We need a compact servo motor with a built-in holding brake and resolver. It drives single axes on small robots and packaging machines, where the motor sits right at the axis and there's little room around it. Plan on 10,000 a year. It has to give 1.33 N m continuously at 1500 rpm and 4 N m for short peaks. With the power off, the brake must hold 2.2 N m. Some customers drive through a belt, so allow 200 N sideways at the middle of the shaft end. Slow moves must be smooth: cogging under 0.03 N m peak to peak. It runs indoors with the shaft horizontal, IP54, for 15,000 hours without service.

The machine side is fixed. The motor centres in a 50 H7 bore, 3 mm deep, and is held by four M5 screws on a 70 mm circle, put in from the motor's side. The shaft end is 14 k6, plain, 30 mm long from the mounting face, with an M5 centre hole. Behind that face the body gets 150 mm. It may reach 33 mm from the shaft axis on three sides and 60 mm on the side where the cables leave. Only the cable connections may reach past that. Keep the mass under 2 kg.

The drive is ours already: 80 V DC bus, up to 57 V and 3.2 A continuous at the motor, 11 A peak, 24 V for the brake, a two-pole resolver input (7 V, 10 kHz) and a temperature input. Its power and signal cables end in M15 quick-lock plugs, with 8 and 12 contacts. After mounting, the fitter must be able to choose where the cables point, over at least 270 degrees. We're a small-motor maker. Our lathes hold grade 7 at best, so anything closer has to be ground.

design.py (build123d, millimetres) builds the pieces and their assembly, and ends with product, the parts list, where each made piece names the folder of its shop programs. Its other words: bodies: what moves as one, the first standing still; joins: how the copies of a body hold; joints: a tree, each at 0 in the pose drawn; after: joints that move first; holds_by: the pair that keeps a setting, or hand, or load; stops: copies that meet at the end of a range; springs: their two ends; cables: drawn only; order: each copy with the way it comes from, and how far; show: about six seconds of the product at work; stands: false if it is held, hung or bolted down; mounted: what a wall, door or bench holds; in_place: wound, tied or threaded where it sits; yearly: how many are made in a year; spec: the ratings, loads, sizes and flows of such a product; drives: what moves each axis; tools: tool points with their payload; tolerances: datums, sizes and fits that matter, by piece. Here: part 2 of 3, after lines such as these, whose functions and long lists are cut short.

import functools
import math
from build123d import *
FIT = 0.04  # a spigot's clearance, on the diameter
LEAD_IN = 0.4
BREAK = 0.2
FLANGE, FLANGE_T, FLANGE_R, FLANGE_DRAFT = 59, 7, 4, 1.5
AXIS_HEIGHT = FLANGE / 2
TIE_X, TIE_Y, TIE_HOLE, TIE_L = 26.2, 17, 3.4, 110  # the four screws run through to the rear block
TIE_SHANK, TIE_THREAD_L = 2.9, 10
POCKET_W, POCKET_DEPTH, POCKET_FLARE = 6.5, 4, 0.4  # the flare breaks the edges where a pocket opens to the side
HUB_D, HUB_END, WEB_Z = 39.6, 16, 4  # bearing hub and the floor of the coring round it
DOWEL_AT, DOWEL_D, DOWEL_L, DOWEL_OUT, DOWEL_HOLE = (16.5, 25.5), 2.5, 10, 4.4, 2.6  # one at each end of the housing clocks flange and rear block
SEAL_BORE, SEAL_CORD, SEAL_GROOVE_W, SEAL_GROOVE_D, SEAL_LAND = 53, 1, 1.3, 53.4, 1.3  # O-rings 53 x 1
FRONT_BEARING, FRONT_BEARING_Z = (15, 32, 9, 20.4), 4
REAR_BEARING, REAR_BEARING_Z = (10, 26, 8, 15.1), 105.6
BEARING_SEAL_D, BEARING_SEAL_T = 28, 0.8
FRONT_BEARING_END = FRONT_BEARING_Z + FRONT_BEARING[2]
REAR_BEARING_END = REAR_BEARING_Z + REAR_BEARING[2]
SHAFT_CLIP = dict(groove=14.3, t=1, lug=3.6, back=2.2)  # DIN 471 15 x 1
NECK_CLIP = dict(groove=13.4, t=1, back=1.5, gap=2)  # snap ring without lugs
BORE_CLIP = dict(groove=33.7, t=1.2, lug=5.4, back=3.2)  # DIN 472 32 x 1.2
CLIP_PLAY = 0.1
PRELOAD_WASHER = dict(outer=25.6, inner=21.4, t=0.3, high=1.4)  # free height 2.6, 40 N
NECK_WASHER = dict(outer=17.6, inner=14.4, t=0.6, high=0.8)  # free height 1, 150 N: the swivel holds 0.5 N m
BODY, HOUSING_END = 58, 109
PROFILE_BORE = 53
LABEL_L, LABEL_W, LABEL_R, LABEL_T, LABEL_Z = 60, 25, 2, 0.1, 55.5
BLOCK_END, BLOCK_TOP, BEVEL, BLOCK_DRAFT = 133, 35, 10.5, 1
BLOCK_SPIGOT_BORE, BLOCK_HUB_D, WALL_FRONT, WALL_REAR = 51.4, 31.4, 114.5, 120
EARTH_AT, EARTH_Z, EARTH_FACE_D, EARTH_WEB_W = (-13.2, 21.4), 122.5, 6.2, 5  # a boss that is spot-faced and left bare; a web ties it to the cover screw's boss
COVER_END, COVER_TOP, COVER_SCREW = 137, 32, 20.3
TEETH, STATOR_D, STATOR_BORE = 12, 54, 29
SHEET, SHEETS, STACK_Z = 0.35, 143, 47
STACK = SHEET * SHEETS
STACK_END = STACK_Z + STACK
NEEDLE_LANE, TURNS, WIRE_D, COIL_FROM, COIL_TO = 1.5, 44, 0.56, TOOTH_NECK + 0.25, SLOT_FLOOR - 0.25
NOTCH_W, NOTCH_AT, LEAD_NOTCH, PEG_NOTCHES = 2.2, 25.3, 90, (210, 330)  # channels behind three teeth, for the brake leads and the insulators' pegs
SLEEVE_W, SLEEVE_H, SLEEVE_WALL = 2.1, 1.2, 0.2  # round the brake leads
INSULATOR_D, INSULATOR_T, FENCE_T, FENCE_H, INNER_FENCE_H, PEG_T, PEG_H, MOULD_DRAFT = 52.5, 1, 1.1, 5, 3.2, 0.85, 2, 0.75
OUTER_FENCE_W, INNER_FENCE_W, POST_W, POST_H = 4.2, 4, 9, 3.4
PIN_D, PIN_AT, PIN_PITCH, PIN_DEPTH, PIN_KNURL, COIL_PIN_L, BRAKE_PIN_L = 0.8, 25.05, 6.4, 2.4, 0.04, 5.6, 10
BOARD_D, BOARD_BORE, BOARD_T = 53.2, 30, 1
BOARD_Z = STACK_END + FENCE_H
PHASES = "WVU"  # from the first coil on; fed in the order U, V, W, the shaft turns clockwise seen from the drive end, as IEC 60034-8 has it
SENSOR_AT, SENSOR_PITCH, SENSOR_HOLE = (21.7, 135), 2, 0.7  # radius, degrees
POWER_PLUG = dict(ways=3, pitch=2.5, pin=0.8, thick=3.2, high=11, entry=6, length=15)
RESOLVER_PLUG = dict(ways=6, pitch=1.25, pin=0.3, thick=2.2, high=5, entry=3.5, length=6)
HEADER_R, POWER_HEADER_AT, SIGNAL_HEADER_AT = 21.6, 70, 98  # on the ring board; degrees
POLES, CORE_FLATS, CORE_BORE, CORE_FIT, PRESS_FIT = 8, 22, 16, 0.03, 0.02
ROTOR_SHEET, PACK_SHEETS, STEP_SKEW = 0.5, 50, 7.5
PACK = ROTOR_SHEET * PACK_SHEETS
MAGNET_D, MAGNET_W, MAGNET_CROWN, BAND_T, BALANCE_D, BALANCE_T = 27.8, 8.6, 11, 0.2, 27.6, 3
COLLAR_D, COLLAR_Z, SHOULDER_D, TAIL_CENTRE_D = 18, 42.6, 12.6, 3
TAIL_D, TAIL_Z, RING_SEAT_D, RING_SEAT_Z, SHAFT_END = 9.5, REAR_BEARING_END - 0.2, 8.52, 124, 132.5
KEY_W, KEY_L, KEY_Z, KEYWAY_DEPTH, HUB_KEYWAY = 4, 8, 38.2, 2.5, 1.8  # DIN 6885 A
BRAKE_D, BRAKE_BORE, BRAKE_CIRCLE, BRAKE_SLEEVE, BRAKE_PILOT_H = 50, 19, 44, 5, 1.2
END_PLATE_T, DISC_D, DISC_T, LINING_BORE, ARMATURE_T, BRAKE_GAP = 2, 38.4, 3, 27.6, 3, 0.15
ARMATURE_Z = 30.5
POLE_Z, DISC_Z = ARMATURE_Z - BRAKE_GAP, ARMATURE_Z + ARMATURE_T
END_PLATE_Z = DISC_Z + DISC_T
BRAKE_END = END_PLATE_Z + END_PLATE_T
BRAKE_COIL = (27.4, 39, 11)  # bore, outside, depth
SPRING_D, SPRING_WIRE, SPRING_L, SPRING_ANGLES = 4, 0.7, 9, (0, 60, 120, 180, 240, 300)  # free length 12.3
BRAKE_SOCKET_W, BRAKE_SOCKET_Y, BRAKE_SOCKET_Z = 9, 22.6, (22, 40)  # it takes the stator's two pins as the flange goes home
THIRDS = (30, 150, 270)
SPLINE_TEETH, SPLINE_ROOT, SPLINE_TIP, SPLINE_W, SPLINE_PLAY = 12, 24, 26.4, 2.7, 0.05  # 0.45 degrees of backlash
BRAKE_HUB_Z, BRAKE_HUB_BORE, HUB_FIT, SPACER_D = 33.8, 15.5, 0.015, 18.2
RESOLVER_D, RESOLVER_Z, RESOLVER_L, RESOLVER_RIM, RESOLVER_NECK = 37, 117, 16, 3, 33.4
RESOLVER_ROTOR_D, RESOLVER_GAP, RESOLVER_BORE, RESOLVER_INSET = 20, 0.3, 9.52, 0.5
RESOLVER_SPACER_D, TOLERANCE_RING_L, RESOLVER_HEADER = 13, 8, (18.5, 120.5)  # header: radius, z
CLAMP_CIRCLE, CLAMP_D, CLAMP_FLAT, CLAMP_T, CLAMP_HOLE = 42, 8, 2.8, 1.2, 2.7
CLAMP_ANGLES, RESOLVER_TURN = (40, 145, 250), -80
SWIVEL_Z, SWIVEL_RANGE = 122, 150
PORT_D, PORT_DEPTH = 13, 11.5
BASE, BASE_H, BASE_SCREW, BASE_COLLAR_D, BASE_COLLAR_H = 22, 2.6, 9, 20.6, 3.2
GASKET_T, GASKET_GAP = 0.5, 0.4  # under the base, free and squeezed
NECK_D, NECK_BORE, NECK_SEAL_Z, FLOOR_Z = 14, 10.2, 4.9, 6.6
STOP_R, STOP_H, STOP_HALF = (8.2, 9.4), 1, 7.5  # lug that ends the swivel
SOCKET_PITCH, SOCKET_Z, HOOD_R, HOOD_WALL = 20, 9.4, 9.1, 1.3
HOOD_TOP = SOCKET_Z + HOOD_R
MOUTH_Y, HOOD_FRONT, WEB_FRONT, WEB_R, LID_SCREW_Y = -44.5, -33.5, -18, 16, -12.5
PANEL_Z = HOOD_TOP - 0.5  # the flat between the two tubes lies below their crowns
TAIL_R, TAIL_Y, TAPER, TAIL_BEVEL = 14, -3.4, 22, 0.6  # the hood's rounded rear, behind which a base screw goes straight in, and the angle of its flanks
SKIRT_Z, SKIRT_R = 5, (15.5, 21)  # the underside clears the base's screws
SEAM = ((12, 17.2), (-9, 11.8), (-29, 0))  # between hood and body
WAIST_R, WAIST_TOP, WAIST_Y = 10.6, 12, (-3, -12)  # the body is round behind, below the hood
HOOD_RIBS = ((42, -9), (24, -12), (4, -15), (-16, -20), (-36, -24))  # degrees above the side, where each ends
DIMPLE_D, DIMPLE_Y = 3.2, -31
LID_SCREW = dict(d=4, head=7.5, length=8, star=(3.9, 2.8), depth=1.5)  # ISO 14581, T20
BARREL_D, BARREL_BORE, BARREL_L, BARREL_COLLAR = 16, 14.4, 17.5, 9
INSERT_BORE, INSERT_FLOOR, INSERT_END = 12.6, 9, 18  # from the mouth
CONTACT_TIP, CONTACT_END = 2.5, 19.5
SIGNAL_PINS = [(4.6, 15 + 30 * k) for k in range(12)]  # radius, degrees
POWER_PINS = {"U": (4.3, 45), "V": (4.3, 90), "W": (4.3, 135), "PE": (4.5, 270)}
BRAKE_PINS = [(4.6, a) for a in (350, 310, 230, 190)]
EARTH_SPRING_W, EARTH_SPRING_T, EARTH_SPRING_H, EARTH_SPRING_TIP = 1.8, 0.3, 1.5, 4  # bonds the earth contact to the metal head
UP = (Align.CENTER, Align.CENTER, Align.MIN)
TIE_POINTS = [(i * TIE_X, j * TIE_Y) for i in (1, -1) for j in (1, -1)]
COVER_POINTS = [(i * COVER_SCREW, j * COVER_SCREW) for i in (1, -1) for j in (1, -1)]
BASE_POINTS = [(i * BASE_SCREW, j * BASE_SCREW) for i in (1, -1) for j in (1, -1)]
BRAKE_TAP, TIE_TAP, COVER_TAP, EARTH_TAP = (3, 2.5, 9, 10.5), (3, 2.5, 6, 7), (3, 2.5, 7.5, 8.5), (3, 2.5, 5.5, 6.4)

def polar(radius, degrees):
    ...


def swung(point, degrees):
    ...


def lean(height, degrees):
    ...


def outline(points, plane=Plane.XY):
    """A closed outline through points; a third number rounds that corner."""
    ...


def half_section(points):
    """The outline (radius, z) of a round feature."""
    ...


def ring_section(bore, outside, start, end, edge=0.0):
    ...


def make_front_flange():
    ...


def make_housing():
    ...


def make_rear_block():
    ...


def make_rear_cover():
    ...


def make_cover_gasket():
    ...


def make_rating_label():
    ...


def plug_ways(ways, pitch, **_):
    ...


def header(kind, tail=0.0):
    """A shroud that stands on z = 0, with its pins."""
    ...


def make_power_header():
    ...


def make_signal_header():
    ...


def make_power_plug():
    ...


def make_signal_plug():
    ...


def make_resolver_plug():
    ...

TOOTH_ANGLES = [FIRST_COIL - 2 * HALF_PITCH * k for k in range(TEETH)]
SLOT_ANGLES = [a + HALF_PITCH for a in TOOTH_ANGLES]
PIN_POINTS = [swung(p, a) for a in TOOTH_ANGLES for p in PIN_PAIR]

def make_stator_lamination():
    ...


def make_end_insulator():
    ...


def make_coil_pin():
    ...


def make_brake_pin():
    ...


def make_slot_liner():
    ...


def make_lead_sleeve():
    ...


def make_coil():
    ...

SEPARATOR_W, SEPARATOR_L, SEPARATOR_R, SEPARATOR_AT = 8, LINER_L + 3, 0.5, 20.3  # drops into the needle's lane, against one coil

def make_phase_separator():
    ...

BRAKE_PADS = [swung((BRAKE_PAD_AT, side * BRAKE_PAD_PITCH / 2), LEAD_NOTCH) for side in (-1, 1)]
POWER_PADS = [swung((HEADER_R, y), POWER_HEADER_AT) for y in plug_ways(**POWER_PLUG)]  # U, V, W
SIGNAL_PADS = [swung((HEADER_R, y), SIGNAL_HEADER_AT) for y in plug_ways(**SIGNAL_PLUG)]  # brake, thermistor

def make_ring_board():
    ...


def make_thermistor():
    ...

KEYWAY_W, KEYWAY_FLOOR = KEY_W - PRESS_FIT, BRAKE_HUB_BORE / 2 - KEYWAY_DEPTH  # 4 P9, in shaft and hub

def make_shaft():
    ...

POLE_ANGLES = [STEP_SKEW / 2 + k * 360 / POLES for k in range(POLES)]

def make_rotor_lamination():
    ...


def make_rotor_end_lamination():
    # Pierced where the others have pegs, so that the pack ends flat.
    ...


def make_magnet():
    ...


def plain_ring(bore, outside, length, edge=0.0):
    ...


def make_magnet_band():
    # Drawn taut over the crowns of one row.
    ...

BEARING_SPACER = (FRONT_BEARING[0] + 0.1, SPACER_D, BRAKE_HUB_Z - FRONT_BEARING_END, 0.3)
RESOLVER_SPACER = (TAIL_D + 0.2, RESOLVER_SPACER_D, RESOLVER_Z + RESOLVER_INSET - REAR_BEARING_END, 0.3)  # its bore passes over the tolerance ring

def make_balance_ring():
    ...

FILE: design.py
def make_bearing_spacer():
    return plain_ring(*BEARING_SPACER)


def make_resolver_spacer():
    return plain_ring(*RESOLVER_SPACER)


# ---------------------------------------------------------------- brake
def spline(play=0.0, z=0.0):
    with BuildSketch() as sketch:
        with PolarLocations(SPLINE_ROOT / 2, SPLINE_TEETH):
            Rectangle(4, SPLINE_W + 2 * play)
        Circle(SPLINE_TIP / 2 + play, mode=Mode.INTERSECT)
        Circle(SPLINE_ROOT / 2 + play)
        fillet(sketch.vertices(), 0.3)
    return Pos(0, 0, z) * sketch.sketch


BRAKE_HUB_L = COLLAR_Z - BRAKE_HUB_Z
HUB_LAND, HUB_LEAD_IN = 0.15, 0.6  # the teeth are pointed at the front; a land spares the punch a feather edge


def hub_bore(bore):
    with BuildSketch() as sketch:
        Circle(bore / 2)
        RectangleRounded(KEYWAY_W, BRAKE_HUB_BORE / 2 + HUB_KEYWAY, BREAK, align=(Align.CENTER, Align.MIN))
    return sketch.sketch


def hub_blank(bore, stock=0.0):
    with BuildPart() as hub:
        extrude(spline(z=HUB_LEAD_IN), BRAKE_HUB_L + stock - HUB_LEAD_IN)
        loft([spline(-HUB_LAND - LEAD_IN * (1 + stock / HUB_LEAD_IN), -stock), spline(-HUB_LAND, HUB_LEAD_IN)], ruled=True)
        extrude(hub_bore(bore), 2 * BRAKE_HUB_L, both=True, mode=Mode.SUBTRACT)
    return hub.part


def make_brake_hub():
    return hub_blank(BRAKE_HUB_BORE)


BRAKE_POINTS = [polar(BRAKE_CIRCLE / 2, a) for a in THIRDS]
SPRING_POINTS = [polar(BRAKE_CIRCLE / 2, a) for a in SPRING_ANGLES]
SPRING_Z = ARMATURE_Z - SPRING_L


def brake_plate(bore, thickness, hole):
    with BuildPart() as plate:
        with BuildSketch():
            Circle(BRAKE_D / 2)
            Circle(bore / 2, mode=Mode.SUBTRACT)
            with Locations(*BRAKE_POINTS):
                Circle(hole / 2, mode=Mode.SUBTRACT)
            with Locations((0, BRAKE_SOCKET_Y - LEAD_IN)):
                Rectangle(BRAKE_SOCKET_W + 2 * LEAD_IN, BRAKE_SOCKET_W, align=(Align.CENTER, Align.MIN), mode=Mode.SUBTRACT)
        extrude(amount=thickness)
    return plate.part


def make_brake_end_plate():
    return brake_plate(LINING_BORE, END_PLATE_T, TIE_HOLE)


def make_brake_armature():
    return brake_plate(BRAKE_BORE, ARMATURE_T, BRAKE_SLEEVE + 0.04)


def make_brake_sleeve():
    return plain_ring(TIE_HOLE, BRAKE_SLEEVE, END_PLATE_Z - POLE_Z)


def make_brake_disc():
    relief = 0.4  # the linings stand proud
    with BuildPart() as disc:
        with BuildSketch():
            Circle(DISC_D / 2)
            add(spline(SPLINE_PLAY), mode=Mode.SUBTRACT)
        extrude(amount=DISC_T)
        for start in (0, DISC_T - relief):
            revolve(ring_section(SPLINE_ROOT - 1, LINING_BORE, start, start + relief), Axis.Z, mode=Mode.SUBTRACT)
        loft([spline(SPLINE_PLAY, DISC_T - relief - 0.3), spline(SPLINE_PLAY + 0.3, DISC_T - relief)], ruled=True, mode=Mode.SUBTRACT)  # lead-in
    return disc.part


def make_brake_body():
    pilot, nose = (FRONT_BEARING[1] - FIT) / 2, HUB_END - BRAKE_PILOT_H
    with BuildPart() as body:
        revolve(half_section([(BRAKE_BORE / 2, nose), (pilot - 0.3, nose), (pilot, nose + 0.3), (pilot, HUB_END), (BRAKE_D / 2 - LEAD_IN, HUB_END), (BRAKE_D / 2, HUB_END + LEAD_IN), (BRAKE_D / 2, POLE_Z), (BRAKE_BORE / 2, POLE_Z)]), Axis.Z)
        revolve(ring_section(*BRAKE_COIL[:2], POLE_Z - BRAKE_COIL[2], POLE_Z), Axis.Z, mode=Mode.SUBTRACT)
        with Locations(*BRAKE_POINTS):
            Hole(TIE_HOLE / 2, BRAKE_END)
        with Locations(*[(x, y, SPRING_Z) for x, y in SPRING_POINTS]):
            Cylinder(SPRING_D / 2 + 0.1, SPRING_L, align=UP, mode=Mode.SUBTRACT)
        with Locations((0, BRAKE_SOCKET_Y, BRAKE_SOCKET_Z[0])):
            Box(BRAKE_SOCKET_W, BRAKE_SOCKET_W, BRAKE_END, align=(Align.CENTER, Align.MIN, Align.MIN), mode=Mode.SUBTRACT)
        with Locations((0, BRAKE_COIL[1] / 2 - 0.5, BRAKE_SOCKET_Z[0])):
            Box(NOTCH_W, BRAKE_SOCKET_W, BRAKE_END, align=(Align.CENTER, Align.MIN, Align.MIN), mode=Mode.SUBTRACT)  # the coil's ends come out here
    return body.part


def make_brake_socket():
    start, mouth = BRAKE_SOCKET_Z
    with BuildPart() as socket:
        with BuildSketch(Plane.XY.offset(start)):
            with Locations((0, BRAKE_SOCKET_Y)):
                Rectangle(BRAKE_SOCKET_W, BRAKE_SOCKET_W, align=(Align.CENTER, Align.MIN))
            Circle(PROFILE_BORE / 2 - 0.3, mode=Mode.INTERSECT)
        extrude(amount=mouth - start)
        with Locations(*[(x, y, mouth) for x, y in PIN_POINTS[:2]]):
            CounterSinkHole(PIN_D / 2, PIN_D / 2 + LEAD_IN, 6, counter_sink_angle=60)
    return socket.part


def make_brake_coil():
    return plain_ring(*BRAKE_COIL[:2], BRAKE_COIL[2] - 0.5)


def make_brake_spring():
    return plain_ring(SPRING_D - 2 * SPRING_WIRE, SPRING_D, SPRING_L)


# ---------------------------------------------------------------- resolver
RESOLVER_STATOR_BORE, RESOLVER_WINDING = RESOLVER_ROTOR_D + 2 * RESOLVER_GAP, (23, 30, 3)  # end turns: bore, outside, depth


def make_resolver_stator():
    bore = RESOLVER_STATOR_BORE / 2
    with BuildPart() as stator:
        revolve(half_section([(bore, 0), (RESOLVER_D / 2 - BREAK, 0), (RESOLVER_D / 2, BREAK), (RESOLVER_D / 2, RESOLVER_RIM), (RESOLVER_NECK / 2, RESOLVER_RIM), (RESOLVER_NECK / 2, RESOLVER_L), (bore, RESOLVER_L)]), Axis.Z)
        revolve(ring_section(RESOLVER_STATOR_BORE, RESOLVER_NECK - 2, RESOLVER_L - RESOLVER_WINDING[2], RESOLVER_L), Axis.Z, mode=Mode.SUBTRACT)
        with Locations((RESOLVER_HEADER[0], 0, RESOLVER_HEADER[1] - RESOLVER_Z)):
            add(header(RESOLVER_PLUG))
            Box(RESOLVER_PLUG["thick"] + 1, RESOLVER_PLUG["thick"] * 3, RESOLVER_PLUG["high"] - RESOLVER_PLUG["entry"], align=(Align.MAX, Align.CENTER, Align.MIN))  # its foot
    return stator.part


def make_resolver_winding():
    return plain_ring(*RESOLVER_WINDING[:2], RESOLVER_WINDING[2] - 0.3, 0.8)


def make_resolver_rotor():
    length = RESOLVER_L - 2 * RESOLVER_INSET
    with BuildPart() as rotor:
        revolve(ring_section(RESOLVER_BORE, RESOLVER_ROTOR_D, 0, length, 0.3), Axis.Z)
        for start in (2, 6.5):
            revolve(ring_section(RESOLVER_ROTOR_D - 2, RESOLVER_ROTOR_D, start, start + 2), Axis.Z, mode=Mode.SUBTRACT)  # between transformer and poles
    return rotor.part


def make_tolerance_ring():
    with BuildPart() as ring:
        with BuildSketch():
            Circle(RING_SEAT_D / 2 + 0.2)
            with PolarLocations(RESOLVER_BORE / 2 - 0.48, 12):
                Circle(0.5)  # waves, which the rotor's bore squeezes
            Circle((RING_SEAT_D - PRESS_FIT) / 2, mode=Mode.SUBTRACT)
            with Locations(Rot(0, 0, 15)):
                Rectangle(RESOLVER_BORE, 0.6, align=(Align.MIN, Align.CENTER), mode=Mode.SUBTRACT)
        extrude(amount=TOLERANCE_RING_L)
    return ring.part


def clamp_outline():
    with BuildSketch() as sketch:
        Circle(CLAMP_D / 2)
        with Locations((CLAMP_FLAT, 0)):
            Rectangle(CLAMP_D, CLAMP_D, align=(Align.MIN, Align.CENTER), mode=Mode.SUBTRACT)
        fillet(sketch.vertices().group_by(Axis.X)[-1], 1)
    return sketch.sketch


def make_resolver_clamp():
    with BuildPart() as clamp:
        extrude(clamp_outline(), CLAMP_T)
        Hole(CLAMP_HOLE / 2)
    return clamp.part


# ---------------------------------------------------------------- twin connector
SOCKETS_X = (-SOCKET_PITCH / 2, SOCKET_PITCH / 2)  # signal, power
WASHER_TOP = FLOOR_Z + NECK_WASHER["high"]
NECK_TOP = WASHER_TOP + NECK_CLIP["t"] + 1
LID_BOSS, LID_BOSS_TOP, LID_PILOT, LID_THREAD_L = 6.2, PANEL_Z - 2.8, 1.5, 7  # a square post, which enters the hood and takes the plugs' pull


def make_connector_gasket():
    with BuildPart() as gasket:
        with BuildSketch():
            RectangleRounded(BASE, BASE, BASE / 2 - BASE_SCREW)
            Circle(PORT_D / 2, mode=Mode.SUBTRACT)
            with Locations(*BASE_POINTS):
                Circle(1.1, mode=Mode.SUBTRACT)
        extrude(amount=GASKET_T)
    return gasket.part


def make_connector_base():
    neck, groove, pilot = (NECK_D - 0.06) / 2, NECK_CLIP["groove"] / 2, PORT_D / 2 - 0.05
    with BuildPart() as base:
        with BuildSketch(Plane.XY.offset(GASKET_GAP)):
            RectangleRounded(BASE, BASE, BASE / 2 - BASE_SCREW)
        extrude(amount=BASE_H - GASKET_GAP)
        revolve(half_section([(0, -1.5), (pilot - 0.3, -1.5), (pilot, -1.2), (pilot, BASE_H), (BASE_COLLAR_D / 2, BASE_H), (BASE_COLLAR_D / 2, BASE_COLLAR_H), (neck, BASE_COLLAR_H), (neck, NECK_TOP - 0.3), (neck - 0.3, NECK_TOP), (0, NECK_TOP)]), Axis.Z)
        revolve(ring_section(NECK_D - 1.6, NECK_D, NECK_SEAL_Z - SEAL_GROOVE_W / 2, NECK_SEAL_Z + SEAL_GROOVE_W / 2), Axis.Z, mode=Mode.SUBTRACT)
        revolve(ring_section(2 * groove, NECK_D, WASHER_TOP - CLIP_PLAY, WASHER_TOP + NECK_CLIP["t"]), Axis.Z, mode=Mode.SUBTRACT)
        revolve(ring_section(2 * STOP_R[0], 2 * STOP_R[1], BASE_COLLAR_H, BASE_COLLAR_H + STOP_H).rotate(Axis.Z, 90 - STOP_HALF), Axis.Z, 2 * STOP_HALF)
        revolve(half_section([(0, -1.5), (NECK_BORE / 2 + 0.5, -1.5), (NECK_BORE / 2, -1), (NECK_BORE / 2, NECK_TOP - 0.7), (NECK_BORE / 2 + 0.7, NECK_TOP), (0, NECK_TOP)]), Axis.Z, mode=Mode.SUBTRACT)
        with Locations(*BASE_POINTS):
            Hole(1.1)
    return base.part


def waist(wall):
    top, (upper, lower) = WAIST_TOP + wall, [y - wall for y in WAIST_Y]
    with BuildPart() as cut:
        extrude(outline([(lower, SKIRT_Z - 1), (TAIL_R, SKIRT_Z - 1), (TAIL_R, top), (upper, top)], Plane.YZ), SOCKET_PITCH, both=True)
        Cylinder(WAIST_R - wall, HOOD_TOP, align=UP, mode=Mode.SUBTRACT)
    return cut.part


@functools.cache
def head_shape(wall):
    """The swivelling head: its outside, or with a wall the room in it."""
    r, tail, floor = HOOD_R - wall, TAIL_R - wall, FLOOR_Z if wall else SKIRT_Z
    flank = polar(tail, TAPER)
    reach = (flank[0] + lean(40, TAPER), flank[1] + TAIL_Y - 40)
    with BuildPart() as head:
        with BuildSketch(Plane.XZ.offset(-HOOD_FRONT)):
            with Locations(*[(x, SOCKET_Z) for x in SOCKETS_X]):
                Circle(r)
            if not wall:
                with Locations((0, SOCKET_Z)):
                    Rectangle(6, 6)
        extrude(amount=HOOD_FRONT - TAIL_R)
        with BuildSketch(Plane((0, WEB_FRONT + WEB_R, SOCKET_Z - r + BREAK))):
            Circle(WEB_R - wall)
            Rectangle(SOCKET_PITCH, 2 * WEB_R, mode=Mode.INTERSECT)
        extrude(amount=PANEL_Z - SOCKET_Z + r - BREAK - 0.75 * wall)
        with BuildSketch():
            with BuildLine():
                Polyline((-flank[0], flank[1] + TAIL_Y), (-reach[0], reach[1]), reach, (flank[0], flank[1] + TAIL_Y))
                ThreePointArc((flank[0], flank[1] + TAIL_Y), (0, tail + TAIL_Y), (-flank[0], flank[1] + TAIL_Y))
            make_face()
        extrude(amount=HOOD_TOP + 1, dir=(0, 0, 1), mode=Mode.INTERSECT)
        revolve(half_section([(0, 0), (SKIRT_R[1] + 2 * wall, 0), (SKIRT_R[0] + wall / 2, floor), (0, floor)]), Axis.Z, mode=Mode.SUBTRACT)
        add(waist(wall), mode=Mode.SUBTRACT)
    return head.part


def above_seam(gap):
    """The hood's side of the seam."""
    rear, middle, front = [(y, z + gap) for y, z in SEAM]
    with BuildPart() as side:
        with BuildSketch(Plane.YZ):
            with BuildLine():
                ThreePointArc(front, middle, rear)
                Polyline(rear, (rear[0], HOOD_TOP + 1), (MOUTH_Y, HOOD_TOP + 1), (MOUTH_Y, front[1]), front)
            make_face()
        extrude(amount=SOCKET_PITCH, both=True)
    return side.part


@functools.cache
def head_shell():
    with BuildPart() as shell:
        add(head_shape(0))
        add(head_shape(HOOD_WALL), mode=Mode.SUBTRACT)
    return shell.part


def make_hood_seal():
    # Runs unbroken round the seam; the hood's screw squeezes it by a fifth
    with BuildPart() as seal:
        add(head_shell())
        add(above_seam(-GASKET_T / 2), mode=Mode.INTERSECT)
        add(above_seam(GASKET_T / 2), mode=Mode.SUBTRACT)
    return seal.part


def make_connector_body():
    with BuildPart() as body:
        add(head_shell())
        add(above_seam(-GASKET_GAP / 2), mode=Mode.SUBTRACT)
        with Locations((0, 0, BASE_COLLAR_H)):
            Cylinder(BASE_COLLAR_D / 2, FLOOR_Z - 0.5 - BASE_COLLAR_H, align=UP)
        with BuildSketch(Plane((0, LID_SCREW_Y, FLOOR_Z - 0.5))):
            RectangleRounded(LID_BOSS, LID_BOSS, 1)
        extrude(amount=LID_BOSS_TOP - FLOOR_Z + 0.5)
        chamfer(body.faces().filter_by(Plane.XY).sort_by_distance((0, LID_SCREW_Y, LID_BOSS_TOP))[0].edges(), 0.3)
        with Locations((0, LID_SCREW_Y, LID_BOSS_TOP)):
            Hole(LID_SCREW["d"] / 2, LID_THREAD_L)
        revolve(half_section([(0, BASE_COLLAR_H), (NECK_D / 2 + 0.3, BASE_COLLAR_H), (NECK_D / 2, BASE_COLLAR_H + 0.6), (NECK_D / 2, FLOOR_Z), (0, FLOOR_Z)]), Axis.Z, mode=Mode.SUBTRACT)
        track = ring_section(2 * STOP_R[0] - 0.4, 2 * STOP_R[1] + 0.4, BASE_COLLAR_H, BASE_COLLAR_H + STOP_H + 0.2)
        revolve(track.rotate(Axis.Z, 90 - SWIVEL_RANGE - STOP_HALF), Axis.Z, 2 * (SWIVEL_RANGE + STOP_HALF), mode=Mode.SUBTRACT)
    return body.part


def tail_bevel():
    with BuildPart() as cut:
        revolve(half_section([(TAIL_R - TAIL_BEVEL - 1, 1), (TAIL_R + 1, 1), (TAIL_R + 1, -TAIL_BEVEL - 1)]), Axis.Z, 180)
    return cut.part


def make_connector_hood():
    with BuildPart() as hood:
        add(head_shell())
        add(above_seam(GASKET_GAP / 2), mode=Mode.INTERSECT)
        with Locations((0, TAIL_Y, HOOD_TOP)):
            add(tail_bevel(), mode=Mode.SUBTRACT)
        with BuildSketch(Plane((0, LID_SCREW_Y, LID_BOSS_TOP - LID_PILOT))):
            RectangleRounded(LID_BOSS + 2, LID_BOSS + 2, 2)
        extrude(amount=PANEL_Z - LID_BOSS_TOP + LID_PILOT - 0.5)
        with BuildSketch(Plane((0, LID_SCREW_Y, LID_BOSS_TOP))):
            RectangleRounded(LID_BOSS + 0.1, LID_BOSS + 0.1, 1)
        extrude(amount=-LID_PILOT, mode=Mode.SUBTRACT)
        with Locations((0, LID_SCREW_Y, PANEL_Z)):
            CounterSinkHole(LID_SCREW["d"] / 2 + 0.15, LID_SCREW["head"] / 2 + 0.1, 3, counter_sink_angle=90)
        for x in SOCKETS_X:
            with Locations((x, DIMPLE_Y, HOOD_TOP - 0.45)):
                Cylinder(DIMPLE_D / 2, 1, align=UP, mode=Mode.SUBTRACT)
            for angle, end in HOOD_RIBS:
                out, up = polar(HOOD_R + 0.25, angle)
                with Locations(Location((x + math.copysign(out, x), HOOD_FRONT + 1, SOCKET_Z + up), (-90, 0, 0))):
                    Cylinder(0.5, end - HOOD_FRONT - 1, align=UP, mode=Mode.SUBTRACT)  # grip flutes
    return hood.part


def make_socket_barrel():
    # Drawn from its mouth inward, like the inserts and contacts.
    shoulder, r = HOOD_FRONT - MOUTH_Y, BARREL_D / 2
    with BuildPart() as barrel:
        revolve(half_section([(BARREL_BORE / 2 + BREAK, 0), (r - BREAK, 0), (r, BREAK), (r, BARREL_COLLAR), (HOOD_R - BREAK, shoulder - 0.6), (HOOD_R - BREAK, shoulder), (HOOD_R - HOOD_WALL, shoulder), (HOOD_R - HOOD_WALL, BARREL_L),
                              (INSERT_BORE / 2, BARREL_L), (INSERT_BORE / 2, shoulder), (BARREL_BORE / 2, shoulder), (BARREL_BORE / 2, BREAK)]), Axis.Z)
        for angle in (70, 190, 310):
            revolve(ring_section(BARREL_BORE - 1, BARREL_D + 1, 0, 0.6).rotate(Axis.Z, angle - 22), Axis.Z, 44, mode=Mode.SUBTRACT)  # coding notches
        for angle in (205, 335):
            revolve(ring_section(BARREL_D - 0.6, BARREL_D + 1, 0, BARREL_COLLAR - 0.8).rotate(Axis.Z, angle - 14), Axis.Z, 28, mode=Mode.SUBTRACT)  # tracks for the plug's latches
    return barrel.part


def insert_body():
    shoulder = HOOD_FRONT - MOUTH_Y
    with BuildPart() as body:
        revolve(half_section([(0, INSERT_FLOOR), (BARREL_BORE / 2 - 0.3, INSERT_FLOOR), (BARREL_BORE / 2 - 0.3, 1.5), (BARREL_BORE / 2, 1.5), (BARREL_BORE / 2, shoulder), (INSERT_BORE / 2, shoulder), (INSERT_BORE / 2, INSERT_END), (0, INSERT_END)]), Axis.Z)
    return body.part


def make_signal_insert():
    with BuildPart() as insert:
        add(insert_body())
        with BuildSketch(Plane.XY.offset(CONTACT_TIP)):
            Circle(3.8)
            Circle(2.4, mode=Mode.SUBTRACT)
            with Locations(*[polar(*pin) for pin in SIGNAL_PINS]):
                Circle(1.1, mode=Mode.SUBTRACT)
        extrude(amount=INSERT_FLOOR - CONTACT_TIP)
        with Locations(*[polar(*pin) for pin in SIGNAL_PINS]):
            Hole(0.4)
    return insert.part


def make_power_insert():
    with BuildPart() as insert:
        add(insert_body())
        with BuildSketch(Plane.XY.offset(CONTACT_TIP + 0.5)):
            Circle(6)
            Circle(1.2, mode=Mode.SUBTRACT)
            with Locations(*[polar(*POWER_PINS[name]) for name in "UVW"]):
                Circle(1.35, mode=Mode.SUBTRACT)
            with Locations(*[polar(5, a) for r, a in [*BRAKE_PINS, POWER_PINS["PE"]]]):
                Circle(1.85, mode=Mode.SUBTRACT)
        extrude(amount=INSERT_FLOOR - CONTACT_TIP - 0.5)
        with Locations(*[polar(*pin) for pin in POWER_PINS.values()]):
            Hole(0.7)
        with Locations(*[polar(*pin) for pin in BRAKE_PINS]):
            Hole(0.4)
        with Locations((0, -POWER_PINS["PE"][0], INSERT_FLOOR)):
            Box(EARTH_SPRING_W + BREAK, BARREL_D / 2, INSERT_FLOOR, align=(Align.CENTER, Align.MAX, Align.MAX), mode=Mode.SUBTRACT)
    return insert.part


def make_earth_spring():
    # Grips the earth contact, and presses on the barrel's bare bore.
    pin, wall = -POWER_PINS["PE"][0], BARREL_BORE / 2 + 0.02
    with BuildPart() as spring:
        with BuildSketch(Plane.XY.offset(EARTH_SPRING_TIP)):
            Circle(wall)
            Circle(wall - EARTH_SPRING_T, mode=Mode.SUBTRACT)
            Rectangle(EARTH_SPRING_W, BARREL_D, align=(Align.CENTER, Align.MAX), mode=Mode.INTERSECT)
        extrude(amount=INSERT_FLOOR - EARTH_SPRING_TIP)
        with BuildSketch(Plane.XY.offset(INSERT_FLOOR)):
            with Locations((0, pin)):
                Circle(0.5 + EARTH_SPRING_T)
                Rectangle(2 * EARTH_SPRING_T, wall + pin - 0.1, align=(Align.CENTER, Align.MAX))
                Circle(0.5, mode=Mode.SUBTRACT)
        extrude(amount=-EARTH_SPRING_H)
    return spring.part


def contact(pin, body):
    with BuildPart() as part:
        revolve(half_section([(0, CONTACT_TIP), (pin / 2, CONTACT_TIP, 0.4 * pin), (pin / 2, INSERT_FLOOR), (body / 2, INSERT_FLOOR), (body / 2, CONTACT_END), (0, CONTACT_END)]), Axis.Z)
    return part.part


def make_signal_contact():
    return contact(0.6, 0.8)


def make_power_contact():
    return contact(1, 1.4)


# ---------------------------------------------------------------- standard parts
def ball_row(shoulder, width, play=0.0):
    """The balls and their cage, as one ring that dips into the inner raceway."""
    return half_section([(shoulder / 2 + 0.3, width / 2 - 1.4 - play), (shoulder / 2 + 0.3, width / 2 + 1.4 + play), (shoulder / 2 - 0.5 - play, width / 2 + 0.6), (shoulder / 2 - 0.5 - play, width / 2 - 0.6)])


def bearing_inner(bore, outside, width, shoulder):
    with BuildPart() as ring:
        revolve(ring_section(bore, shoulder, 0, width, 0.3), Axis.Z)
        revolve(ball_row(shoulder, width, 0.02), Axis.Z, mode=Mode.SUBTRACT)
    return ring.part


def bearing_outer(bore, outside, width, shoulder, seal=False):
    with BuildPart() as ring:
        revolve(ring_section(shoulder + 0.2, outside, 0, width, 0.3), Axis.Z)
        revolve(ball_row(shoulder, width), Axis.Z)
        if seal:
            revolve(ring_section(shoulder, BEARING_SEAL_D, 0, BEARING_SEAL_T + 0.3), Axis.Z, mode=Mode.SUBTRACT)
    return ring.part


def make_bearing_seal():
    return plain_ring(FRONT_BEARING[3] + 0.2, BEARING_SEAL_D, BEARING_SEAL_T)


def shaft_circlip(groove, t, lug, back, gap=3.3, wide=3.4, hole=1.7):
    inner, across = groove / 2, gap / 2 + wide / 2
    with BuildPart() as ring:
        with BuildSketch() as flat:
            with Locations((0, 0.2 * back)):
                Circle(inner + 0.8 * back)
            with Locations((-across, -0.6 * inner), (across, -0.6 * inner)):
                Rectangle(wide, inner + lug, align=(Align.CENTER, Align.MAX))
            Circle(inner + lug, mode=Mode.INTERSECT)
            Circle(inner, mode=Mode.SUBTRACT)
            Rectangle(gap, inner + 2 * lug, align=(Align.CENTER, Align.MAX), mode=Mode.SUBTRACT)
            fillet(flat.vertices(), 0.15 * back)
            down = math.sqrt((inner + lug - hole) ** 2 - across**2)
            with Locations((-across, -down), (across, -down)):
                Circle(hole / 2, mode=Mode.SUBTRACT)
        extrude(amount=t)
    return ring.part


def bore_circlip(groove, t, lug, back, gap=6.6, hole=2.5):
    outer = groove / 2
    reach, across = outer - lug + hole, gap / 2 + hole
    turn = math.asin(across / reach)
    with BuildPart() as ring:
        with BuildSketch() as flat:
            Circle(outer + back)
            with Locations((0, -0.2 * back)):
                Circle(outer - 0.8 * back, mode=Mode.SUBTRACT)
            with Locations(Location((0, 0, 0), (0, 0, math.degrees(turn)))):
                with Locations((-gap / 4, -outer)):
                    Rectangle(2 * hole + gap / 2, 2 * lug)
            mirror(about=Plane.YZ)
            Circle(outer, mode=Mode.INTERSECT)
            Rectangle(gap, 2 * outer, align=(Align.CENTER, Align.MAX), mode=Mode.SUBTRACT)
            fillet(flat.vertices(), 0.2 * back)
            with Locations(*[(side * across, -reach * math.cos(turn)) for side in (-1, 1)]):
                Circle(hole / 2, mode=Mode.SUBTRACT)
        extrude(amount=t)
    return ring.part


def snap_ring(groove, t, back, gap):
    with BuildPart() as ring:
        revolve(ring_section(groove, groove + 2 * back, 0, t), Axis.Z)
        Box(groove, gap, t, align=(Align.MIN, Align.CENTER, Align.MIN), mode=Mode.SUBTRACT)
    return ring.part


def wave_washer(outer, inner, t, high):
    wave = (high - t) / 2
    edges = [Edge.make_spline([(*polar(d / 2, a), wave + wave * math.cos(math.radians(3 * a))) for a in range(0, 360, 10)], periodic=True) for d in (inner, outer)]
    with BuildPart() as washer:
        extrude(Face.make_surface_from_curves(*edges), amount=t, dir=(0, 0, 1))
    return washer.part


def o_ring(bore, cord):
    with BuildPart() as ring:
        Torus((bore + cord) / 2, cord / 2)
    return ring.part


def make_key():
    with BuildPart() as key:
        with BuildSketch():
            SlotOverall(KEY_L, KEY_W)
        extrude(amount=KEY_W)
        chamfer(key.edges().group_by(Axis.Z)[0] + key.edges().group_by(Axis.Z)[-1], 0.3)
    return key.part


TAG_T, TAG_BEND, TAG_TAIL, TAG_W = 0.3, 4.5, 7.5, 3


def make_earth_tag():
    with BuildPart() as tag:
        with BuildSketch():
            Circle(2.75)
            Rectangle(TAG_BEND, TAG_W, align=(Align.MIN, Align.CENTER))
            Circle(1.6, mode=Mode.SUBTRACT)
        extrude(amount=TAG_T)
        with BuildSketch(Plane.YZ.offset(TAG_BEND - TAG_T / 2)):
            Rectangle(TAG_W, TAG_TAIL - TAG_W / 2, align=(Align.CENTER, Align.MIN))
            with Locations((0, TAG_TAIL - TAG_W / 2)):
                Circle(TAG_W / 2)
                Circle(0.7, mode=Mode.SUBTRACT)
        extrude(amount=TAG_T)
    return tag.part


LOCK_WASHER_T = 0.4


def make_lock_washer():
    with BuildPart() as washer:
        with BuildSketch():
            Circle(3)
            Circle(1.6, mode=Mode.SUBTRACT)
            with PolarLocations(3, 9):
                Rectangle(1.4, 0.3, mode=Mode.SUBTRACT)
        extrude(amount=LOCK_WASHER_T)
    return washer.part


CAP_HEADS = {2: (3.8, 1.5), 2.5: (4.5, 2), 3: (5.5, 2.5)}  # ISO 4762: head, key
SUNK_HEADS = {3: (6.72, 2)}  # ISO 10642: head, key


SOCKET_DEPTH = 0.55  # of the thread's diameter


def cap_head(d):
    head = CAP_HEADS[d][0] / 2
    return [(head, 0), (head, 0.9 * d), (head - 0.09 * d, d), (0, d)]


def cap_screw(d, length, shank=None):
    with BuildPart() as screw:
        revolve(half_section([(0, -length), (0.38 * d, -length), (d / 2, 0.12 * d - length), *(shank or [(d / 2, 0)]), *cap_head(d)]), Axis.Z)
        with BuildSketch(Plane.XY.offset(d)):
            RegularPolygon(CAP_HEADS[d][1] / 2, 6, major_radius=False)
        extrude(amount=-SOCKET_DEPTH * d, mode=Mode.SUBTRACT)
    return screw.part


def make_tie_screw():
    thread_end = TIE_THREAD_L - TIE_L
    return cap_screw(TIE_TAP[0], TIE_L, [(TIE_TAP[0] / 2, thread_end), (TIE_SHANK / 2, thread_end), (TIE_SHANK / 2, 0)])


def countersunk_screw(d, length):
    head, key = SUNK_HEADS[d]
    with BuildPart() as screw:
        revolve(half_section([(0, -length), (0.4 * d, -length), (d / 2, 0.1 * d - length), (d / 2, (d - head) / 2), (head / 2, 0), (0, 0)]), Axis.Z)
        with BuildSketch():
            RegularPolygon(key / 2, 6, major_radius=False)
        extrude(amount=-0.44 * d, mode=Mode.SUBTRACT)
    return screw.part


def make_hood_screw():
    d, head, length, (points, roots) = [LID_SCREW[size] for size in ("d", "head", "length", "star")]
    with BuildPart() as screw:
        revolve(half_section([(0, -length), (0.4 * d, -length), (d / 2, 0.1 * d - length), (d / 2, (d - head) / 2), (head / 2, 0), (0, 0)]), Axis.Z)
        with BuildSketch() as star:
            Circle(points / 2)
            with PolarLocations(roots / 2 + points / 5, 6):
                Circle(points / 5, mode=Mode.SUBTRACT)
            fillet(star.vertices(), points / 20)
        extrude(amount=-LID_SCREW["depth"], mode=Mode.SUBTRACT)
    return screw.part


def make_brake_screw():
    d, head, high, length = 3, 5.7, 1.65, 30  # ISO 7380
    with BuildPart() as screw:
        revolve(half_section([(0, -length), (0.38 * d, -length), (d / 2, 0.12 * d - length), (d / 2, 0), (head / 2, 0), (head / 2, 0.15 * high), (0.455 * head, 0.4 * high), (0.2 * head, high), (0, high)]), Axis.Z)
        with BuildSketch(Plane.XY.offset(high)):
            RegularPolygon(1, 6, major_radius=False)
        extrude(amount=-0.35 * d, mode=Mode.SUBTRACT)
    return screw.part


def make_dowel():
    with BuildPart() as dowel:
        Cylinder(DOWEL_D / 2, DOWEL_L, align=UP)
        chamfer(dowel.edges().filter_by(GeomType.CIRCLE), DOWEL_D / 10)
    return dowel.part

# ---------------------------------------------------------------- assembly
MOTOR = Plane((0, 0, AXIS_HEIGHT), x_dir=(-1, 0, 0), z_dir=(0, 1, 0)).location
CONNECTOR = Location((0, SWIVEL_Z, AXIS_HEIGHT + BLOCK_TOP))
SIGNAL, POWER = [CONNECTOR * Plane((x, MOUTH_Y, SOCKET_Z), x_dir=(-1, 0, 0), z_dir=(0, 1, 0)).location for x in SOCKETS_X]


def on_axis(z, turn=0.0, at=(0, 0), flip=False):
    return MOTOR * Location((*at, z), (0, 0, turn)) * Rot(0, 180 * flip, 0)


PACKS = [on_axis(STACK_Z), on_axis(STACK_Z + 2 * PACK, flip=True)]
POWER_HEADER, SIGNAL_HEADER = [on_axis(BOARD_Z + BOARD_T, a, polar(HEADER_R, a)) for a in (POWER_HEADER_AT, SIGNAL_HEADER_AT)]
PIN_FOOT = POST_H - PIN_DEPTH

if __name__ == "__main__":
    stator_sheet, insulator, liner, coil, separator = make_stator_lamination(), make_end_insulator(), make_slot_liner(), make_coil(), make_phase_separator()
    core_sheet, end_sheet, band, coil_pin, brake_pin, dowel = make_rotor_lamination(), make_rotor_end_lamination(), make_magnet_band(), make_coil_pin(), make_brake_pin(), make_dowel()
    magnet, balance_ring, sleeve, spring, clamp, barrel = make_magnet(), make_balance_ring(), make_brake_sleeve(), make_brake_spring(), make_resolver_clamp(), make_socket_barrel()
    signal_contact, power_contact, housing_seal = make_signal_contact(), make_power_contact(), o_ring(SEAL_BORE, SEAL_CORD)
    tie_screw, brake_screw, clamp_screw, base_screw, cover_screw = make_tie_screw(), make_brake_screw(), cap_screw(2.5, 6), cap_screw(2, 6), countersunk_screw(3, 10)
    seal_offset = SEAL_LAND + SEAL_GROOVE_W / 2
    assembly = Compound(children=[
        MOTOR * make_housing(),  # Housing-1
        MOTOR * make_front_flange(),  # Front flange-1
        MOTOR * make_rear_block(),  # Rear block-1
        MOTOR * make_rear_cover(),  # Rear cover-1
        on_axis(BLOCK_END) * make_cover_gasket(),  # Cover gasket-1
        Plane((BODY / 2, LABEL_Z, AXIS_HEIGHT), x_dir=(0, 1, 0), z_dir=(1, 0, 0)).location * make_rating_label(),  # Rating label-1
        *[on_axis(z) * housing_seal for z in (FLANGE_T + seal_offset, HOUSING_END - seal_offset)],  # Housing O-ring
        *[on_axis(POCKET_DEPTH, at=p, flip=True) * tie_screw for p in TIE_POINTS],  # Tie screw
        *[on_axis(z, at=DOWEL_AT) * dowel for z in (FLANGE_T - DOWEL_OUT, HOUSING_END + DOWEL_OUT - DOWEL_L)],  # Dowel
        *[on_axis(COVER_END - 0.04, at=p) * cover_screw for p in COVER_POINTS],  # Cover screw
        *[on_axis(STACK_Z + k * SHEET) * stator_sheet for k in range(SHEETS)],  # Stator lamination
        *[on_axis(z, flip=z == STACK_Z) * insulator for z in (STACK_Z, STACK_END)],  # End insulator
        *[on_axis(STACK_END + PIN_FOOT, at=p) * coil_pin for p in PIN_POINTS],  # Coil pin
        *[on_axis(STACK_Z - PIN_FOOT, at=p, flip=True) * brake_pin for p in PIN_POINTS[:2]],  # Brake pin
        on_axis(STACK_Z - POST_H, at=(0, NOTCH_AT + SLEEVE_H / 2)) * make_lead_sleeve(),  # Lead sleeve-1
        *[on_axis(STACK_Z - INSULATOR_T, a) * liner for a in SLOT_ANGLES],  # Slot liner
        *[on_axis(STACK_Z + STACK / 2, a) * coil for a in TOOTH_ANGLES],  # Coil
        *[on_axis(STACK_Z + STACK / 2, a) * Plane((SEPARATOR_AT, -NEEDLE_LANE / 2, 0), x_dir=(0, 0, 1), z_dir=(0, 1, 0)).location * separator for a in SLOT_ANGLES],  # Phase separator
        on_axis(BOARD_Z) * make_ring_board(),  # Ring board-1
        on_axis(BOARD_Z, SENSOR_AT[1], polar(*SENSOR_AT)) * make_thermistor(),  # Thermistor-1
        POWER_HEADER * make_power_header(),  # Power header-1
        SIGNAL_HEADER * make_signal_header(),  # Signal header-1
        POWER_HEADER * make_power_plug(),  # Power plug-1
        SIGNAL_HEADER * make_signal_plug(),  # Signal plug-1
        MOTOR * make_shaft(),  # Shaft-1
        *[pack * Pos(0, 0, k * ROTOR_SHEET) * core_sheet for pack in PACKS for k in range(PACK_SHEETS - 1)],  # Rotor lamination
        *[pack * Pos(0, 0, PACK - ROTOR_SHEET) * end_sheet for pack in PACKS],  # Rotor end lamination
        *[pack * Rot(0, 0, a) * magnet for pack in PACKS for a in POLE_ANGLES],  # Magnet
        *[on_axis(z) * balance_ring for z in (STACK_Z - BALANCE_T, STACK_Z + 2 * PACK)],  # Balance ring
        *[pack * band for pack in PACKS],  # Magnet band
        on_axis(FRONT_BEARING_Z) * bearing_inner(*FRONT_BEARING),  # Front bearing inner ring-1
        on_axis(FRONT_BEARING_Z) * bearing_outer(*FRONT_BEARING, seal=True),  # Front bearing outer ring-1
        on_axis(FRONT_BEARING_Z + 0.3) * make_bearing_seal(),  # Front bearing seal-1
        on_axis(REAR_BEARING_Z) * bearing_inner(*REAR_BEARING),  # Rear bearing inner ring-1
        on_axis(REAR_BEARING_Z) * bearing_outer(*REAR_BEARING),  # Rear bearing outer ring-1
        on_axis(FRONT_BEARING_Z - SHAFT_CLIP["t"], 80) * shaft_circlip(**SHAFT_CLIP),  # Shaft circlip-1
        on_axis(FRONT_BEARING_END) * bore_circlip(**BORE_CLIP),  # Bore circlip-1
        on_axis(REAR_BEARING_END) * wave_washer(**PRELOAD_WASHER),  # Preload washer-1
        on_axis(FRONT_BEARING_END) * make_bearing_spacer(),  # Bearing spacer-1
        MOTOR * Plane((0, KEYWAY_FLOOR, KEY_Z), x_dir=(0, 0, 1), z_dir=(0, 1, 0)).location * make_key(),  # Key-1
        on_axis(BRAKE_HUB_Z) * make_brake_hub(),  # Brake hub-1
        on_axis(END_PLATE_Z) * make_brake_end_plate(),  # Brake end plate-1
        on_axis(DISC_Z) * make_brake_disc(),  # Brake disc-1
        on_axis(ARMATURE_Z) * make_brake_armature(),  # Brake armature-1
        MOTOR * make_brake_body(),  # Brake body-1
        on_axis(POLE_Z - BRAKE_COIL[2]) * make_brake_coil(),  # Brake coil-1
        MOTOR * make_brake_socket(),  # Brake socket-1
        *[on_axis(POLE_Z, at=p) * sleeve for p in BRAKE_POINTS],  # Brake sleeve
        *[on_axis(SPRING_Z, at=p) * spring for p in SPRING_POINTS],  # Brake spring
        *[on_axis(BRAKE_END, at=p) * brake_screw for p in BRAKE_POINTS],  # Brake screw
        on_axis(REAR_BEARING_END) * make_resolver_spacer(),  # Resolver spacer-1
        on_axis(RING_SEAT_Z) * make_tolerance_ring(),  # Tolerance ring-1
        on_axis(RESOLVER_Z + RESOLVER_INSET) * make_resolver_rotor(),  # Resolver rotor-1
        on_axis(RESOLVER_Z, RESOLVER_TURN) * make_resolver_stator(),  # Resolver stator-1
        on_axis(RESOLVER_Z + RESOLVER_L - RESOLVER_WINDING[2]) * make_resolver_winding(),  # Resolver winding-1
        *[on_axis(WALL_REAR, a, polar(CLAMP_CIRCLE / 2, a)) * clamp for a in CLAMP_ANGLES],  # Resolver clamp
        *[on_axis(WALL_REAR + CLAMP_T, at=polar(CLAMP_CIRCLE / 2, a)) * clamp_screw for a in CLAMP_ANGLES],  # Clamp screw
        on_axis(RESOLVER_HEADER[1], RESOLVER_TURN, polar(RESOLVER_HEADER[0], RESOLVER_TURN)) * make_resolver_plug(),  # Resolver plug-1
        on_axis(EARTH_Z, at=EARTH_AT) * make_lock_washer(),  # Earth washer-1
        on_axis(EARTH_Z + LOCK_WASHER_T, at=EARTH_AT) * make_earth_tag(),  # Earth tag-1
        on_axis(EARTH_Z + TAG_T + LOCK_WASHER_T, at=EARTH_AT) * cap_screw(3, 5),  # Earth screw-1
        CONNECTOR * make_connector_gasket(),  # Connector gasket-1
        CONNECTOR * make_connector_base(),  # Connector base-1
        *[CONNECTOR * Pos(x, y, BASE_H) * base_screw for x, y in BASE_POINTS],  # Base screw
        CONNECTOR * Pos(0, 0, NECK_SEAL_Z) * o_ring(NECK_D - 2, SEAL_CORD),  # Swivel O-ring-1
        CONNECTOR * make_connector_body(),  # Connector body-1
        CONNECTOR * Pos(0, 0, FLOOR_Z) * wave_washer(**NECK_WASHER),  # Swivel washer-1
        CONNECTOR * Location((0, 0, WASHER_TOP), (0, 0, 90)) * snap_ring(**NECK_CLIP),  # Swivel circlip-1
        CONNECTOR * make_hood_seal(),  # Hood seal-1
        CONNECTOR * make_connector_hood(),  # Connector hood-1
        CONNECTOR * Pos(0, LID_SCREW_Y, PANEL_Z - 0.1) * make_hood_screw(),  # Hood screw-1
        *[socket * barrel for socket in (SIGNAL, POWER)],  # Socket barrel
        SIGNAL * make_signal_insert(),  # Signal insert-1
        POWER * make_power_insert(),  # Power insert-1
        POWER * make_earth_spring(),  # Earth spring-1
        *[socket * Pos(*polar(*pin)) * signal_contact for socket, pins in ((SIGNAL, SIGNAL_PINS), (POWER, BRAKE_PINS)) for pin in pins],  # Signal contact
        *[POWER * Pos(*polar(*pin)) * power_contact for pin in POWER_PINS.values()],  # Power contact
    ])


def copies(piece, count, first=1):
    return [f"{piece}-{k}" for k in range(first, first + count)]


def made(material, finish, folder):
    return {"folder": folder, "material": material, "finish": finish}


def bought(name, material, finish, grams, **more):
    return {"bought": name, "material": material, "finish": finish, "grams": grams, **more}


def held_to(size, d, z):
    """The tolerance of a diameter on a piece's axis."""
    return {"at": [0, 0, z], "d": d, "size": size}


def put(names, way, travel, **more):
    return {"put": [names] if isinstance(names, str) else names, "from": way, "travel": travel, **more}


def one_by_one(names, way, travel):
    return [put(name, way, travel) for name in names]


def motor_point(x, y, z):
    return [-x, z, AXIS_HEIGHT + y]


def head_point(x, y, z):
    return [x, SWIVEL_Z + y, AXIS_HEIGHT + BLOCK_TOP + z]


FRONT, REAR, ABOVE = [0, -1, 0], [0, 1, 0], [0, 0, 1]
BRAKE = "spring-applied holding brake 2.2 N m, 24 V 8.4 W, 50 x 22.5, with a two-way socket"
RESOLVER = "resolver size 15, two poles, 7 V 10 kHz, ratio 0.5, with a six-way header"
HOOD = "twin M15 socket head, 12 signal contacts and 4 power + 4 brake contacts, 14 A"
BLACK = "#1d1d20 paint"
STATOR_SHEETS, COIL_PINS = copies("Stator lamination", SHEETS), copies("Coil pin", 2 * TEETH)
ROTOR_PACKS = [[*copies("Rotor lamination", PACK_SHEETS - 1, 1 + k * (PACK_SHEETS - 1)), f"Rotor end lamination-{k + 1}"] for k in (0, 1)]
ROTOR_SHEETS = ROTOR_PACKS[0] + ROTOR_PACKS[1]
MAGNET_WAYS = [[side * polar(1, a)[0], 0, polar(1, a)[1]] for side in (-1, 1) for a in POLE_ANGLES]
COILS, LINERS, SEPARATORS, MAGNETS = copies("Coil", TEETH), copies("Slot liner", TEETH), copies("Phase separator", TEETH), copies("Magnet", 2 * POLES)
HEAD = ["Connector hood-1", *copies("Socket barrel", 2), "Signal insert-1", "Power insert-1", "Earth spring-1", *copies("Signal contact", 16), *copies("Power contact", 4)]
BRAKE_PARTS = ["Brake end plate-1", "Brake disc-1", "Brake armature-1", "Brake body-1", "Brake coil-1", "Brake socket-1", *copies("Brake sleeve", 3), *copies("Brake spring", 6)]


def along(x, y, z):
    """A lead's point inside the motor, where it runs to the rear."""
    return ["frame", motor_point(x, y, z), REAR]


def inside(point, way):
    """A lead's point inside the motor, with its heading."""
    return ["frame", motor_point(*point), [-way[0], way[2], way[1]]]


def lead(d, colour, start, neck, socket, pin):
    """From start up the swivel's neck, where it may twist, and past the hood's post to the crimp barrel of its contact."""
    (x, y), (out, up), side = neck, polar(*pin), math.copysign(1, SOCKETS_X[socket])
    crest = [0.7 * x + 3.6 * side, y - 3.4, NECK_TOP + 4.4 + 0.3 * y]
    return {"d": d, "finish": f"{colour} plastic", "through": [
        *start, ["frame", head_point(x, y, -1.5), ABOVE], ["head", head_point(x, y, NECK_TOP - 1), ABOVE], ["head", head_point(*crest), [0.65 * side, -0.75, 0]],
        ["head", head_point(0.85 * SOCKETS_X[socket] - 0.5 * out, LID_SCREW_Y - 1, SOCKET_Z + 2 + 0.6 * up), [0.1 * side, -1, -0.1]],
        ["head", head_point(SOCKETS_X[socket] - out, MOUTH_Y + CONTACT_END, SOCKET_Z + up), FRONT]]}


def plug_tail(kind, foot):
    return foot + kind["high"] - kind["entry"] + kind["length"]


def board_lead(d, colour, pad, neck, socket, pin):
    """From a plug on the ring board, in a loop behind it that lets it be drawn."""
    tail = plug_tail(POWER_PLUG, BOARD_Z + BOARD_T)
    loop = inside((0.6 * pad[0] - 0.4 * neck[0], pad[1] + 3.8, tail + 4.2), (-0.1 * (pad[0] + neck[0]), 1, 0))
    return lead(d, colour, [along(*pad, tail), loop], neck, socket, pin)


def resolver_lead(colour, y, neck, pin):
    """From the resolver's plug, round its case and up to the port."""
    tail, radius = plug_tail(RESOLVER_PLUG, RESOLVER_HEADER[1]), 20.6 - 0.55 * y
    start = [along(*swung((RESOLVER_HEADER[0], y), RESOLVER_TURN), tail), *[inside((*polar(radius, a), tail + 3), (*polar(1, a + 90), 0)) for a in range(RESOLVER_TURN + 27, 56, 27)]]
    return lead(0.7, colour, start, neck, 0, SIGNAL_PINS[pin])


def brake_link(colour, pin, pad):
    """Laid in the stator's open channel before the housing goes over it."""
    x, y = math.copysign(0.42, pad[0]), NOTCH_AT + SLEEVE_H / 2
    return {"d": 0.8, "finish": f"{colour} plastic", "through": [
        inside((pin[0], pin[1] + 0.5, STACK_Z - POST_H - 1.8), (-math.copysign(1, x), 0, 0)), along(x, y, STACK_Z - POST_H), along(x, y, STACK_END + POST_H), along(*pad, BOARD_Z)]}


def brake_tail(colour, x):
    return {"d": 0.8, "finish": f"{colour} plastic", "through": [inside((x, y, BRAKE_SOCKET_Z[0] + 2), (0, 1, 0)) for y in (BRAKE_COIL[1] / 2, BRAKE_SOCKET_Y)]}


# Supply, all from the servo drive outside, which holds the fuses and whose stop circuit brakes the shaft, drops the 24 V and removes torque:
#   inverter on an 80 V DC bus, 57 V 3.2 A (11 A peak) -> orange socket U, V, W -> 0.5 mm2 leads -> power plug -> ring board -> coils, in star
#   earth -> orange socket PE -> earth spring to barrel, hood and swivel; 0.5 mm2 lead -> tag on the bare boss of the rear block
#   brake output, 24 V DC 0.35 A -> orange socket, two small contacts -> signal plug -> ring board -> 0.14 mm2 leads behind the top tooth -> brake pins -> brake socket -> brake coil
#   resolver input, 7 V 10 kHz 50 mA out, sine and cosine back -> green socket, six contacts -> resolver plug -> resolver stator
#   temperature input, 2 mA -> green socket, two contacts -> signal plug -> ring board -> thermistor between the end turns
CABLES = [
    *[board_lead(1.4, colour, pad, neck, 1, POWER_PINS[name]) for name, colour, pad, neck in zip(PHASES[::-1], ("black", "grey", "brown"), POWER_PADS, ((-1.5, 1.8), (0, 1.8), (1.5, 1.8)))],
    lead(1.4, "#9ab820", [inside((EARTH_AT[0] + TAG_BEND + TAG_T / 2, EARTH_AT[1], EARTH_Z + LOCK_WASHER_T + TAG_TAIL - TAG_W / 2), (0.6, 0.7, -0.4))], (3.4, 1), 1, POWER_PINS["PE"]),
    *[board_lead(0.8, colour, pad, neck, 1, pin) for colour, pad, neck, pin in zip(("red", "blue"), SIGNAL_PADS, ((1.2, 0.2), (2.2, -0.4)), BRAKE_PINS)],
    *[board_lead(0.7, "white", pad, neck, 0, SIGNAL_PINS[pin]) for pad, neck, pin in zip(SIGNAL_PADS[2:], ((0, -0.8), (0.8, -1.4)), (5, 6))],
    *[resolver_lead(colour, y, neck, pin) for colour, y, neck, pin in zip(("red", "black", "yellow", "blue", "orange", "green"), plug_ways(**RESOLVER_PLUG),
                                                                          [(x, y) for x in (-3.8, -2.9) for y in (-0.6, 0.3, 1.2)], (4, 3, 7, 2, 8, 1))],
    *[brake_link(*link) for link in zip(("red", "blue"), PIN_POINTS[1::-1], BRAKE_PADS)], brake_tail("red", 0.5), brake_tail("blue", -0.5),
]

product = {
    "name": "Servo motor with brake and resolver",
    "yearly": 10000,
    "pieces": {
        "Housing": made("aluminium 6063-T6", BLACK, "housing"),
        "Front flange": made("aluminium A380", "aluminium", "front_flange"),
        "Rear block": {**made("aluminium A380", BLACK, "rear_block"),
                       "threads": [{"male": False, "d": 3, "pitch": 0.5, "from": [*p, HOUSING_END], "to": [*p, HOUSING_END + TIE_TAP[2]]} for p in TIE_POINTS]},
        "Rear cover": made("aluminium A380", BLACK, "rear_cover"),
        "Cover gasket": made("rubber NBR", "black rubber", "cover_gasket"),
        "Rating label": made("PET", "#d8d8d6 plastic", "rating_label"),
        "Stator lamination": made("electrical steel M270-35A", "steel", "stator_lamination"),
        "End insulator": made("PPS-GF40", "#e6e0cc plastic", "end_insulator"),
        "Phase separator": made("PET", "white plastic", "phase_separator"),
        "Ring board": made("FR4", "green", "ring_board"),  # high-Tg laminate, as it is soldered to a class F winding
        "Shaft": made("steel C45", "steel", "shaft"),
        "Rotor lamination": made("electrical steel M400-50A", "steel", "rotor_lamination"),
        "Rotor end lamination": made("electrical steel M400-50A", "steel", "rotor_end_lamination"),
        "Balance ring": made("brass C360", "brass", "balance_ring"),
        "Bearing spacer": made("free-cutting steel 11SMnPb30", "steel", "bearing_spacer"),
        "Brake hub": made("sintered steel", "steel", "brake_hub"),
        "Resolver spacer": made("aluminium 6061-T6", "aluminium", "resolver_spacer"),
        "Resolver clamp": made("structural steel S355", "zinc steel", "resolver_clamp"),
        "Tie screw": {**made("bolt steel 23MnB4", "zinc steel", "tie_screw"), "threads": [{"male": True, "d": 3, "pitch": 0.5, "from": [0, 0, TIE_THREAD_L - TIE_L], "to": [0, 0, -TIE_L]}]},
        "Coil": bought(f"enamelled copper wire {WIRE_D} mm, class H, {TURNS} turns", "copper", "copper", 11.5),
        "Slot liner": bought("pre-folded slot liner, polyester film 0.2 mm, class F, 52 long", "PET", "white plastic", 0.36),
        "Coil pin": bought(f"bobbin terminal pin {PIN_D} x {COIL_PIN_L}, knurled foot, tinned", "phosphor bronze", "tinned", 0.02),
        "Brake pin": bought(f"contact pin {PIN_D} x {BRAKE_PIN_L}, knurled foot, gilt", "phosphor bronze", "gold", 0.04),
        "Lead sleeve": bought("braided glass sleeving, bore 1.4, class H, 57 long", "glass fibre", "white plastic", 0.08),
        "Power header": bought("shrouded board header, 3 ways, 2.5 pitch, keyed, 250 V 8 A, 150 C", "PPS-GF40", "black plastic", 0.6),
        "Signal header": bought("shrouded board header, 4 ways, 1.5 pitch, keyed, 100 V 2 A, 150 C", "PPS-GF40", "#e6e0cc plastic", 0.4),
        "Power plug": bought("crimp plug, 3 ways, 2.5 pitch, keyed, 250 V 8 A, 150 C", "PPS-GF40", "black plastic", 0.6),
        "Signal plug": bought("crimp plug, 4 ways, 1.5 pitch, keyed, 100 V 2 A, 150 C", "PPS-GF40", "#e6e0cc plastic", 0.35),
        "Resolver plug": bought("crimp plug, 6 ways, 1.25 pitch, keyed, 50 V 1 A, 150 C", "PPS-GF40", "#e6e0cc plastic", 0.15),
        "Thermistor": bought("PTC thermistor 145 C, leaded", "ceramic", "blue plastic", 0.05),
        "Magnet": bought("NdFeB N42SH magnet segment 8.6 x 2.9 x 25, crown R11", "neodymium", "nickel", 4.2),
        "Magnet band": bought("glass banding tape 0.2 mm, with epoxy", "glass fibre", "#3a3a34 plastic", 0.8),  # only the tape is bought: the maker winds and cures it
        "Front bearing inner ring": {"bought": "BEARING 6002", "clearance": "C3", "finish": "steel"},
        "Front bearing outer ring": {"bought": "BEARING 6002", "clearance": "C3", "finish": "steel"},
        "Front bearing seal": bought("2RS seal disc, sold in the 6002 bearing", "rubber NBR", "#12301c rubber", 0.3),  # both bearings come sealed on both sides; only the seal that shows is drawn
        "Rear bearing inner ring": {"bought": "BEARING 6000", "clearance": "C3", "finish": "steel"},
